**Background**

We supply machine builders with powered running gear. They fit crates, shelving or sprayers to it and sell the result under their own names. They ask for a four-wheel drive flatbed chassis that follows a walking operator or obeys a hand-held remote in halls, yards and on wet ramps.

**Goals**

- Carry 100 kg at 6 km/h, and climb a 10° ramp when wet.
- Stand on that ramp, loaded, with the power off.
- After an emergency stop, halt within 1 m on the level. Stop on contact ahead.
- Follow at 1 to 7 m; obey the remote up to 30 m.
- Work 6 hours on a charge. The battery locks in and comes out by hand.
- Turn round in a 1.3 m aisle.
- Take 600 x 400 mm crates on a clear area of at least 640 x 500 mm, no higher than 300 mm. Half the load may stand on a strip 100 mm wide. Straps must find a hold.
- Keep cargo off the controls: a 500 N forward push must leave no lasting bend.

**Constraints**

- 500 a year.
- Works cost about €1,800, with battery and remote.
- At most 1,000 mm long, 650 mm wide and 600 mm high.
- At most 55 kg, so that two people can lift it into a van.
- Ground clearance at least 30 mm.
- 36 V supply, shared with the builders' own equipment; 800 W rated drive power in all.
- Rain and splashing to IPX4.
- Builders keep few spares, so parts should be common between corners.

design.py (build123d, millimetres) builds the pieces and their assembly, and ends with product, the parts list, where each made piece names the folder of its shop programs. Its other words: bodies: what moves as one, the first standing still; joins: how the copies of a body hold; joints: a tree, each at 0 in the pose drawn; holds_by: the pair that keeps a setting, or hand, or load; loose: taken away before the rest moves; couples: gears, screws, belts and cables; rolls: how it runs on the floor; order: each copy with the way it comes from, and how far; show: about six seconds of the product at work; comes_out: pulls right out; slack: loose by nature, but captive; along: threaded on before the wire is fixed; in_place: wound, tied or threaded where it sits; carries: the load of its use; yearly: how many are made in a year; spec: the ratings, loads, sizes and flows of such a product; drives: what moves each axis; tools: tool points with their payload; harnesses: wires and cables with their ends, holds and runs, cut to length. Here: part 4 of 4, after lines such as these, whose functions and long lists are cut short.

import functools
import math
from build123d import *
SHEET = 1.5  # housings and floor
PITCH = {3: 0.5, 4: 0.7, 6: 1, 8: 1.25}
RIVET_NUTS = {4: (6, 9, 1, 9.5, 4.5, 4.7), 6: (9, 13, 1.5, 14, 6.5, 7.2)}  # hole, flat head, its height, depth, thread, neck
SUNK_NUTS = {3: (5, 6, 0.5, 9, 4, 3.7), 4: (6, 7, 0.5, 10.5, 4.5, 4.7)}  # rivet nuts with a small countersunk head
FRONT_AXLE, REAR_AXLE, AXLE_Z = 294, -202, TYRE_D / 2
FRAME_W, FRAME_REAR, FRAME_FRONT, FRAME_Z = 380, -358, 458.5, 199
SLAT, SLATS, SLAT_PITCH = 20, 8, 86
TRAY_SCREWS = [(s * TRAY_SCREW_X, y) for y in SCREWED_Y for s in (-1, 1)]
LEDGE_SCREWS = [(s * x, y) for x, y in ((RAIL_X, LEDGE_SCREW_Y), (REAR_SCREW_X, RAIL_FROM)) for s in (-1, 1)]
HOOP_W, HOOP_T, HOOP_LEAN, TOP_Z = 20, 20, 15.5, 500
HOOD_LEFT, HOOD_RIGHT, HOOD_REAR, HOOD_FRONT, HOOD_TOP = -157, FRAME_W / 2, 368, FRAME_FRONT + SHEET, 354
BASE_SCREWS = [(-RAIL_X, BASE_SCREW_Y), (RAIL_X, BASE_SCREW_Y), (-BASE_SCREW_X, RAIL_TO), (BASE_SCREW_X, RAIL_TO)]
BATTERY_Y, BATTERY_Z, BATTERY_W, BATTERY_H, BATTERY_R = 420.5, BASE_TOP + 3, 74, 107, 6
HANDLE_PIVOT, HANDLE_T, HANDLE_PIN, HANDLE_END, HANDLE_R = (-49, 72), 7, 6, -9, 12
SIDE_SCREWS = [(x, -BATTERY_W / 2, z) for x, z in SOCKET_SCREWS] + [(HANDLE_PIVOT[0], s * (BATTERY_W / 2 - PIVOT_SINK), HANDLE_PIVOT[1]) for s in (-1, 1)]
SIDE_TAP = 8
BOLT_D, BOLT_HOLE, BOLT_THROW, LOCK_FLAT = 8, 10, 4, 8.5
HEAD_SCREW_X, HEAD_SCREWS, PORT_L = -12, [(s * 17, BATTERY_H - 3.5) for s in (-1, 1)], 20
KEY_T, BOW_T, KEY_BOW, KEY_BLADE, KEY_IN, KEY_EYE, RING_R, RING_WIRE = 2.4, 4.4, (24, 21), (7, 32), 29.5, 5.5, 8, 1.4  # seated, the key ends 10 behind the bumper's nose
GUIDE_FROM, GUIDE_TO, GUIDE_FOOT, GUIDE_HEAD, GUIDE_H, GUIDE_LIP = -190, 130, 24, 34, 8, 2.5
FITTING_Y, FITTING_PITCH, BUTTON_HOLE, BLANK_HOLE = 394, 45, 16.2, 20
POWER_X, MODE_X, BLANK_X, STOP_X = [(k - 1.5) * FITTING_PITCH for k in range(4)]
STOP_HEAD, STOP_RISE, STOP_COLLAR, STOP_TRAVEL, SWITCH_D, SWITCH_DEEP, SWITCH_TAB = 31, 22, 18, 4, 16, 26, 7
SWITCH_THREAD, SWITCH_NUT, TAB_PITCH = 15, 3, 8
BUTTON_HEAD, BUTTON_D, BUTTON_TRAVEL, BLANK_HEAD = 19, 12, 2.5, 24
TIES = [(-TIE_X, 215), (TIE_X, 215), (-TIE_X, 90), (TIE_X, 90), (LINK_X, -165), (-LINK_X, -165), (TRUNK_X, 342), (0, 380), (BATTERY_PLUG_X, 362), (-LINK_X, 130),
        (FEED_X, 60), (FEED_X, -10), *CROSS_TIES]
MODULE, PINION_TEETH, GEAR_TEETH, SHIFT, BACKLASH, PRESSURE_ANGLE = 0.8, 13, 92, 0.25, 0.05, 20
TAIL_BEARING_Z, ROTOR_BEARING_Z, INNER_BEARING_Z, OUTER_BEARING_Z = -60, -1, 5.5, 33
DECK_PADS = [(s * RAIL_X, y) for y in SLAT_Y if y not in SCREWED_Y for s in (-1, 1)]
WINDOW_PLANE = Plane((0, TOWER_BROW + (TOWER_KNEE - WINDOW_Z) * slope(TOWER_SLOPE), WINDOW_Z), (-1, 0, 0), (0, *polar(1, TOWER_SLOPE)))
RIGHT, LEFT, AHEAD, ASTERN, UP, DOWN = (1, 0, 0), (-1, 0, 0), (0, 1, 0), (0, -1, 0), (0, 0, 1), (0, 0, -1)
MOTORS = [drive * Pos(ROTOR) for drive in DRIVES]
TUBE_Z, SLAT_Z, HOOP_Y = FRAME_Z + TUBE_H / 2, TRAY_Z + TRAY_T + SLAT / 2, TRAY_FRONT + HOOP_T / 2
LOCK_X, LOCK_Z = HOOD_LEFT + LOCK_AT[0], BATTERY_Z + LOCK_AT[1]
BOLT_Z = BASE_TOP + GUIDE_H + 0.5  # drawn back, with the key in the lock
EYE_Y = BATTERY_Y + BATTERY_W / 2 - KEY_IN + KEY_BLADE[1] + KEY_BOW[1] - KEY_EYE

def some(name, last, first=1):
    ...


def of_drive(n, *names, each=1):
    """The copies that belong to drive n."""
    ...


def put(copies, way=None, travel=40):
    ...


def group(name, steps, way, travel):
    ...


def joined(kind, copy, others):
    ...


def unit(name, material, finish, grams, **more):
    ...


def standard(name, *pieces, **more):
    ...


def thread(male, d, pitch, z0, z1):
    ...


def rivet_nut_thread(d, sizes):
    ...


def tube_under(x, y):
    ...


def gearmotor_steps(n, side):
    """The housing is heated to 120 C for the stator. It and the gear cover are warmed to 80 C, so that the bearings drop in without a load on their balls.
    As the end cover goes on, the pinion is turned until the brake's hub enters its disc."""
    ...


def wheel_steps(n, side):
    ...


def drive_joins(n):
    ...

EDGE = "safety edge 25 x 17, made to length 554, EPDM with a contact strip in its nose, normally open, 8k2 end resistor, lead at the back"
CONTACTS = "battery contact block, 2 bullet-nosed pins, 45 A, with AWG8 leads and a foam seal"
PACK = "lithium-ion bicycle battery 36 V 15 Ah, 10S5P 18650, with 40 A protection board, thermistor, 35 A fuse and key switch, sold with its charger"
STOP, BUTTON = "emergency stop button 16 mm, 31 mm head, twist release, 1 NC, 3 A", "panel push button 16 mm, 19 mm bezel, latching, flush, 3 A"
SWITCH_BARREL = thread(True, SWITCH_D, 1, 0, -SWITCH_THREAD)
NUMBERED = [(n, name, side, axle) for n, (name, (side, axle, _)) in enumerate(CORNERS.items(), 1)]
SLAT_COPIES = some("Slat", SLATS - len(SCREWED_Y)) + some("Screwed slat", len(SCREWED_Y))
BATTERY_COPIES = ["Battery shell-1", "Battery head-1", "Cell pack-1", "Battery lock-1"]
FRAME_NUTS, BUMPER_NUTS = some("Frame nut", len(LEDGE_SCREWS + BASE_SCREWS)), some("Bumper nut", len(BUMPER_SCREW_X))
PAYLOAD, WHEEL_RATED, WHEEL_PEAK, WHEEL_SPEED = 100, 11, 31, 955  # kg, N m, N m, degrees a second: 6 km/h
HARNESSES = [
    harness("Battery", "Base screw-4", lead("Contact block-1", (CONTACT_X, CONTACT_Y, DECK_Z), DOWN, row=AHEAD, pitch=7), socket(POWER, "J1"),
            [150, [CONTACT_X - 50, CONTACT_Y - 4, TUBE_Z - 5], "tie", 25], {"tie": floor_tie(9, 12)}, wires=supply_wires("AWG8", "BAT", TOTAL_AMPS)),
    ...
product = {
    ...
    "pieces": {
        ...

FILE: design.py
        "Frame nut": unit("blind rivet nut M4 x 10.5, flat head 9 x 1, steel", "zinc steel", "zinc steel", 1.4, threads=rivet_nut_thread(4, RIVET_NUTS)),
        "Bumper nut": unit("blind rivet nut M4, small countersunk head, sheet 0.5-3, steel", "zinc steel", "zinc steel", 1.1, threads=rivet_nut_thread(4, SUNK_NUTS)),
        "Sensor nut": unit("blind rivet nut M3, small countersunk head, sheet 0.5-2, steel", "zinc steel", "zinc steel", 0.8, threads=rivet_nut_thread(3, SUNK_NUTS)),
        **standard("BEARING 608", "Tail bearing inner", "Tail bearing outer"),
        **standard("BEARING 6902", "Pinion bearing inner", "Pinion bearing outer"),
        **standard("BEARING 6301", "Axle bearing inner", "Axle bearing outer"),
        **standard("BEARING 6303", "Wheel bearing inner", "Wheel bearing outer"),
        **standard("ISO2338 4x10", "Dowel"),
        **standard("ISO2338 3x20", "Stator peg"),
        # The mount bolts have lock nuts. Every other screw is set with medium threadlocker, which joins doesn't list
        **standard("ISO7380 M4x8", "Box screw", "End plate screw", "Cover screw", "Tower screw", "Contactor screw"),
        **standard("ISO7380 M3x6", "Plate screw"),
        **standard("ISO7380 M4x12", "Base screw", "Contact screw"),
        **standard("ISO7380 M4x16", "Ledge screw"),
        **standard("ISO7380 M4x20", "Bumper screw"),
        **standard("ISO7380 M6x60", "Tray screw", finish="blackened steel"),
        **standard("ISO7045 M3x6", "Board screw", "Hood screw", "Side screw", "Brake screw"),
        **standard("ISO7045 M3x10", "End cover screw"),
        **standard("ISO7045 M3x12", "Sensor screw"),
        **standard("ISO10642 M4x12", "Rail screw"),
        **standard("ISO4762 M4x16", "Case screw"),
        **standard("ISO4762 M6x45", "Mount bolt", finish="blackened steel"),
        **standard("ISO7040 M6", "Mount nut", finish="blackened steel"),
        **standard("ISO4017 M8x20", "Wheel bolt", finish="blackened steel"),  # 8.8, tightened to 15 N m
        **standard("CLINCH M3", "Hood nut", "Plate nut"),
        **standard("CLINCH M4", "Base nut", "Cover nut", "Foot nut", "Floor nut"),
        **standard("STANDOFF M3x6", "Short standoff"),
        **standard("STANDOFF M3x8", "Long standoff"),
        "Battery shell": unit(PACK, "aluminium", "black paint", 600, threads=[{"male": False, "d": 3, "pitch": PITCH[3], "from": [0, y, z], "to": [PORT_L, y, z]} for y, z in HEAD_SCREWS]),
        **standard("ISO7045 M3x20", "Battery screw", finish="blackened steel"),
        "Battery head": unit(PACK, "ABS", "black plastic", 260,
                             threads=[{"male": False, "d": 3, "pitch": PITCH[3], "from": [x, y, z], "to": [x, y - math.copysign(SIDE_TAP, y), z]} for x, y, z in SIDE_SCREWS]),
        "Cell pack": unit(PACK, "lithium-ion cells", "#3d9c5a plastic", 2750),
        "Battery handle": unit(PACK, "PA6", "black plastic", 25),
        "Battery lock": unit(PACK, "zinc", "chrome", 90),
        "Lock bolt": unit(PACK, "steel", "zinc steel", 10),
        "Battery key": unit("key of the battery's lock, with a plastic bow", "brass", "black plastic", 9),
        "Key ring": unit("wire key ring 17 mm", "spring steel", "nickel", 0.7),
        "Contact block": unit(CONTACTS, "PA6-GF30", "black plastic", 55),
        "Contact seal": unit(CONTACTS, "foam", "black rubber", 0.2),
        "Contact bush": unit("rubber mounting grommet for a 9 mm hole, 4 mm panel, 5.5 bore", "rubber", "black rubber", 0.5, flexible=True),
        "Contact sleeve": unit("flanged spacer sleeve 5.5 x 4.2 x 6.8", "zinc steel", "zinc steel", 1),
        "Stop button body": unit(STOP, "stainless steel 304", "stainless steel", 20, threads=SWITCH_BARREL),
        "Stop button head": unit(STOP, "aluminium", "#c8141e paint", 12),
        "Push button body": unit(BUTTON, "stainless steel 304", "stainless steel", 14, threads=SWITCH_BARREL),
        "Push button cap": unit(BUTTON, "stainless steel 304", "stainless steel", 2.3),
        "Switch nut": unit("panel nut M16 x 1, 18 across flats", "brass", "nickel", 2.4, threads=thread(False, SWITCH_D, 1, -SHEET, -SHEET - SWITCH_NUT)),
        "Blanking plug": unit("hole plug 20 mm, flat head 24, panel 0.8 to 3.2", "pa66", "black plastic", 1.3),
        "Radio": unit("UWB positioning and remote-control radio module, two aerials, 5 V 1 W, UART, sold paired with its hand-held remote and follow tag, range 30 m",
                      "FR4", "#1d3f8a plastic", 12),  # the operator carries the remote
        "Range finder": unit("multi-zone infrared time-of-flight obstacle sensor, 70 x 60 degrees, 4 m, IP65, 5 V 0.4 W, UART", "ABS", "black plastic", 6),
        "Contactor": unit("DC contactor 48 V 50 A, coil 12 V 3 W", "PBT-GF30", "grey plastic", 130),
        "Bumper rubber": unit(EDGE, "rubber EPDM", "black rubber", 125),
        "Contact strip": unit(EDGE, "rubber", "yellow rubber", 25),
        "Thermal pad": unit("self-adhesive thermal pad 20 x 60 x 2, 3 W/mK", "silicone", "#7fa6c9 rubber", 7),
        "Floor grommet": unit("tapered membrane grommet for a 20 mm hole, 1.5 mm panel", "rubber", "black rubber", 1.8, flexible=True),
        "Foam strip": unit("self-adhesive closed-cell EPDM foam strip 15 x 5", "foam", "black rubber", 4),
        "Foam tape": unit("self-adhesive closed-cell EPDM foam sealing tape 18 x 1.5", "foam", "black rubber", 9),
        "Deck pad": unit("self-adhesive rubber pad 12 x 2", "rubber", "black rubber", 0.25),
        "Lead grommet": unit("rubber sleeve grommet for an 11 mm hole, 8 bore, 30 long", "rubber", "black rubber", 1.7),
        "Tie mount": unit("self-adhesive cable tie mount 19 x 19", "pa66", "white plastic", 1),
    },
    "bodies": {
        "chassis": ["Floor-1"],
        **{f"{name} wheel": of_drive(n, "Axle", "Output gear", "Gear key", "Hub key", "Hub spacer", "Rim", "Tyre", "Wheel washer", "Wheel bolt", "Axle bearing inner", "Wheel bearing inner") for n, name, _, _ in NUMBERED},
        **{f"{name} rotor": of_drive(n, "Rotor shaft", "Rotor core", "Rotor magnet", "Brake hub", "Brake disc", "Tail bearing inner", "Pinion bearing inner") for n, name, _, _ in NUMBERED},
        "battery": BATTERY_COPIES + some("Battery screw", 2) + some("Side screw", 4), "battery handle": ["Battery handle-1"], "lock bolt": ["Lock bolt-1"],
        "keys": ["Battery key-1"], "spare key": [*some("Key ring", 2), "Battery key-2"],
        "stop button": ["Stop button head-1"], "power button": ["Push button cap-1"], "mode button": ["Push button cap-2"],
    },
    "joins": [
        # MIG welds; the tower's feet and the board carrier are stitched to the hood along their edges
        *[j for rail in some("Side rail", 2) for j in joined("weld", rail, ["Front tube-1", "Rear tube-1", "Floor-1", "Portal-1", "Portal-2"])],
        *joined("weld", "Floor-1", ["Front tube-1", "Rear tube-1"]),
        *[[f"Rail sleeve-{k}", f"Side rail-{1 + (x > 0)}", "weld"] for k, (x, _) in enumerate(TRAY_SCREWS, 1)],
        *[j for n, _, side, axle in NUMBERED for j in joined("weld", f"Leg-{n}", [f"Side rail-{1 + (side > 0)}", f"Portal-{1 + (axle < 0)}"])],
        *[j for side in some("Tray side", 2) for j in joined("weld", side, ["Tray front-1", "Tray rear-1", *SLAT_COPIES])],
        *[j for post in some("Hoop post", 2) for j in joined("weld", post, ["Hoop bar-1", "Tray front-1"])],
        *[j for k in (1, 2) for j in joined("weld", f"Hoop gusset-{k}", [f"Hoop post-{k}", f"Tray side-{k}", "Tray front-1"])],
        *joined("weld", "Rear box-1", some("Weld lug", 2)),
        *joined("weld", "Battery hood-1", [*some("Weld lug", 4, 3), *some("Tower foot", 2), "Board carrier-1"]),
        *joined("weld", "Tower skin-1", ["Left tower side-1", "Right tower side-1"]),
        *[[f"Rivet nut-{k + 1}", f"Screwed slat-{k // 2 + 1}", "crimp"] for k in range(len(TRAY_SCREWS))],
        *[[nut, tube_under(*at), "crimp"] for nut, at in zip(FRAME_NUTS, LEDGE_SCREWS + BASE_SCREWS)],
        *joined("crimp", "Front tube-1", BUMPER_NUTS), *joined("crimp", "Rear tube-1", some("Sensor nut", 2)),
        # self-clinching nuts and standoffs: the sheet flows into their undercut
        *joined("press", "Floor-1", some("Short standoff", 12) + some("Floor nut", 2)),
        *joined("press", "Board carrier-1", some("Short standoff", 14, 13) + some("Long standoff", 6)),
        *joined("press", "Battery base-1", some("Base nut", 5)), *joined("press", "Button plate-1", some("Plate nut", 4)),
        *joined("press", "Battery hood-1", some("Hood nut", 3)), ["Hood nut-4", "End plate-1", "press"],
        *joined("press", "Left tower side-1", some("Cover nut", 2)), *joined("press", "Right tower side-1", some("Cover nut", 4, 3)),
        *joined("press", "Tower foot-1", some("Foot nut", 2)), *joined("press", "Tower foot-2", some("Foot nut", 4, 3)),
        ["Window-1", "Tower skin-1", "glue"], ["Light barrier-1", "Range finder-1", "glue"], ["Blanking plug-1", "Tower skin-1", "snap"],
        *joined("glue", "Floor-1", some("Tie mount", len(TIES)) + some("Heat spreader", 4)),
        ["Foam strip-1", "Battery base-1", "glue"], ["Cable duct-1", "Battery hood-1", "glue"], *joined("glue", "Deck-1", some("Deck pad", len(DECK_PADS))),
        *joined("glue", "Foam tape-1", [*some("Side rail", 2), "Front tube-1", "Rear tube-1"]),
        *[[f"Thermal pad-{k}", f"Heat spreader-{k}", "glue"] for k in range(1, 5)],
        ["Bumper rubber-1", "Bumper carrier-1", "snap"], *joined("glue", "Bumper rubber-1", [*some("Bumper cap", 2), "Contact strip-1"]),  # the strip comes with its ends potted
        ["Lead grommet-1", "Front tube-1", "press"], ["Lead grommet-2", "Rear tube-1", "press"],
        *joined("linked", "Key ring-2", ["Key ring-1", "Battery key-2"]),
        *[j for n, *_ in NUMBERED for j in drive_joins(n)],
    ],
    "joints": [
        *[{"name": f"{name} wheel", "type": "hinge", "on": "chassis", "moves": f"{name} wheel", "at": [side * (FRAME_W / 2 + OUTER_BEARING_Z), axle, AXLE_Z], "axis": LEFT} for _, name, side, axle in NUMBERED],
        *[{"name": f"{name} rotor", "type": "hinge", "on": "chassis", "moves": f"{name} rotor", "at": list(MOTORS[n - 1].position), "axis": LEFT} for n, name, _, _ in NUMBERED],
        {"name": "battery", "type": "slide", "on": "chassis", "moves": "battery", "at": [0, BATTERY_Y, BATTERY_Z], "axis": LEFT, "range": [0, GUIDE_TO - GUIDE_FROM], "comes_out": True},
        {"name": "keys", "type": "slide", "on": "battery", "moves": "keys", "at": [LOCK_X, EYE_Y, LOCK_Z], "axis": AHEAD, "range": [0, KEY_BLADE[1]], "loose": True},
        {"name": "spare key", "type": "hinge", "on": "keys", "moves": "spare key", "at": [LOCK_X, EYE_Y, LOCK_Z], "axis": RIGHT, "slack": True},
        # a turn of the key throws the bolt and switches the pack on, and the key may then be taken out; the turn isn't a joint here
        {"name": "lock bolt", "type": "slide", "on": "battery", "moves": "lock bolt", "at": [LOCK_X, BATTERY_Y, BOLT_Z], "axis": DOWN, "range": [0, BOLT_THROW], "holds_by": ["Battery lock-1", "Lock bolt-1"]},
        {"name": "battery handle", "type": "hinge", "on": "battery", "moves": "battery handle", "at": [HOOD_LEFT + HANDLE_PIVOT[0], BATTERY_Y, BATTERY_Z + HANDLE_PIVOT[1]], "axis": AHEAD, "range": [0, 80], "holds_by": "hand"},
        # the stop button is released by a twist, which isn't a joint here
        *[{"name": name, "type": "slide", "on": "chassis", "moves": name, "at": [x, FITTING_Y, TOP_Z], "axis": DOWN, "range": [0, travel], "holds_by": pair} for name, x, travel, pair in (
            ("stop button", STOP_X, STOP_TRAVEL, ["Stop button body-1", "Stop button head-1"]),
            ("power button", POWER_X, BUTTON_TRAVEL, ["Push button body-1", "Push button cap-1"]),
            ("mode button", MODE_X, BUTTON_TRAVEL, ["Push button body-2", "Push button cap-2"]))],
    ],
    "couples": [{"follows": f"{name} rotor", "drive": f"{name} wheel", "ratio": -GEAR_TEETH / PINION_TEETH, "between": of_drive(n, "Rotor shaft", "Output gear")} for n, name, _, _ in NUMBERED],
    # rated: 1.7 N m x 92 / 13 x 0.92. Peak at 20 A in the winding, for skid turns and kerbs at low speed: each bridge draws 7 A from the supply at most.
    # The motors bring the cart to a halt, and the spring-applied brakes hold it. With the stop circuit open or the power gone, the brakes shut and relays short the windings
    "drives": [{"joint": f"{name} wheel", "by": of_drive(n, "Stator core", "Rotor magnet"), "rated": WHEEL_RATED, "peak": WHEEL_PEAK, "speed": WHEEL_SPEED, "brake": True} for n, name, _, _ in NUMBERED],
    "rolls": {"along": AHEAD, "wheels": [[f"{name} wheel", f"Tyre-{n}"] for n, name, _, _ in NUMBERED]},
    "tools": [{"on": "Screwed slat-1", "at": [0, 0, SLAT_Z + SLAT / 2], "payload_kg": PAYLOAD}],
    "carries": [{"on": SLAT_COPIES, "newtons": 10 * PAYLOAD}],
    "harnesses": HARNESSES,

    "order": [  # each weldment is powder coated after its last weld, with its threads masked
        put("Floor-1"), put(some("Short standoff", 12) + some("Floor nut", 2), DOWN),
        put("Side rail-1", LEFT), put("Side rail-2", RIGHT), put("Front tube-1", AHEAD), put("Rear tube-1", ASTERN), put(some("Portal", 2), DOWN), put(some("Leg", 4), DOWN, 120),
        put(some("Rail sleeve", len(TRAY_SCREWS)), UP, 50), put(FRAME_NUTS, UP), put(BUMPER_NUTS, AHEAD), put(some("Sensor nut", 2), ASTERN), put("Foam tape-1", UP),
        put(some("Floor grommet", 4) + some("Tie mount", len(TIES)) + some("Heat spreader", 4), UP, 50), put(some("Thermal pad", 4), UP, 50),
        put(["Power board-1", *some("Driver board", 2), "Contactor-1"], UP, 50), put(some("Board screw", 12) + some("Contactor screw", 2), UP, 50),
        put(["Range finder-2", "Lead grommet-2"], ASTERN), put(some("Sensor screw", 2), ASTERN),
        *[step for n, _, side, _ in NUMBERED for step in gearmotor_steps(n, side)],
        *group("battery base", [put("Battery base-1"), put(some("Base nut", 5), DOWN), put("Battery rail-1", UP, 70),
                                *group("contacts", [put(["Contact block-1", "Contact seal-1"]), put(some("Contact bush", 2), DOWN), put(some("Contact sleeve", 2), UP, 60)], UP, 70),
                                put("Foam strip-1", ASTERN), put(some("Rail screw", 3) + some("Contact screw", 2), UP, 70)], UP, 40),
        put(some("Base screw", 4), UP, 70),
        *group("hood", [put("Battery hood-1"), put(some("Hood nut", 3), AHEAD, 10), put(some("Weld lug", 4, 3), RIGHT),
                        *group("left foot", [put("Tower foot-1"), put(some("Foot nut", 2), RIGHT)], UP, 40),
                        *group("right foot", [put("Tower foot-2"), put(some("Foot nut", 4, 3), LEFT)], UP, 40),
                        *group("carrier", [put("Board carrier-1"), put(some("Long standoff", 4), AHEAD), put(some("Short standoff", 14, 13) + some("Long standoff", 6, 5), ASTERN)], UP, 40)], UP, 160),
        put("Cable duct-1", UP, 130),
        *group("end plate", [put("End plate-1"), put("Hood nut-4", AHEAD, 100)], RIGHT, 40), put(some("End plate screw", 2), RIGHT), put(some("Hood screw", 4), ASTERN),
        put("Bumper carrier-1", AHEAD), put([*some("Bumper screw", 4), "Lead grommet-1"], AHEAD),
        put(["Bumper rubber-1", "Contact strip-1"], AHEAD), put("Bumper cap-1", LEFT), put("Bumper cap-2", RIGHT),
        put(["Radio-1", "Range finder-1"], AHEAD, 60), put(some("Board screw", 16, 13), AHEAD, 60), put("Light barrier-1", AHEAD),
        put("Main board-1", ASTERN), put(some("Board screw", 20, 17), ASTERN),
        *group("tower", [put("Tower skin-1"), *group("left side", [put("Left tower side-1"), put(some("Cover nut", 2), AHEAD, 90)], LEFT, 40),
                         *group("right side", [put("Right tower side-1"), put(some("Cover nut", 4, 3), AHEAD, 90)], RIGHT, 40),
                         *group("button plate", [put("Button plate-1"), put(some("Plate nut", 4), DOWN)], DOWN, 160), put(some("Plate screw", 4), UP),
                         put("Window-1", tuple(-WINDOW_PLANE.z_dir), 80), put("Blanking plug-1", UP), put(["Stop button body-1", "Stop button head-1"], UP),
                         *[put(of_drive(n, "Push button body", "Push button cap"), UP) for n in (1, 2)], put(some("Switch nut", 3), DOWN, 160)], UP, 120),
        put(some("Tower screw", 2), LEFT), put(some("Tower screw", 4, 3), RIGHT), put("Tower cover-1", ASTERN), put(some("Cover screw", 4), ASTERN),
        put("Deck-1", UP), put(some("Deck pad", len(DECK_PADS)), UP),
        *group("tray", [put("Tray side-1"), put("Tray front-1", UP, 60), put("Tray rear-1", UP, 60), put("Tray side-2", RIGHT), put(SLAT_COPIES, UP, 60),
                        put(some("Hoop post", 2), AHEAD), put("Hoop bar-1", UP), put(some("Hoop gusset", 2), AHEAD), put(some("Rivet nut", len(TRAY_SCREWS)), DOWN)], UP, 280),
        put(some("Tray screw", len(TRAY_SCREWS)), DOWN, 200), put(some("Ledge screw", 4), UP, 280),
        *group("rear box", [put("Rear box-1"), put(some("Weld lug", 2), AHEAD)], ASTERN, 40), put(some("Box screw", 2), AHEAD, 20),
        *[step for n, _, side, _ in NUMBERED for step in wheel_steps(n, side)],
        # the pack comes assembled, with its screws and its keys on their rings
        *group("battery", [put([*BATTERY_COPIES, "Battery handle-1", "Lock bolt-1"]), put(some("Battery screw", 2), LEFT, 80),
                           put(some("Side screw", 3), ASTERN), put("Side screw-4", AHEAD)], LEFT, 450),
        put("Battery key-1", AHEAD), *[{"put": [copy], "in_place": "opened"} for copy in some("Key ring", 2)], put("Battery key-2", AHEAD),
    ],
    "show": [{"move": {"lock bolt": BOLT_THROW, "power button": BUTTON_TRAVEL}, "seconds": 0.5}, {"move": {"roll": 900}, "seconds": 2.5},
             {"move": {"roll": 0}, "seconds": 2.5}, {"move": {"stop button": STOP_TRAVEL}, "seconds": 0.5}],
    "spec": {"size": [560, 880, 530],
             "grams": 41000,
             "volts": 36, "watts": 800, "run_hours": 6},
}
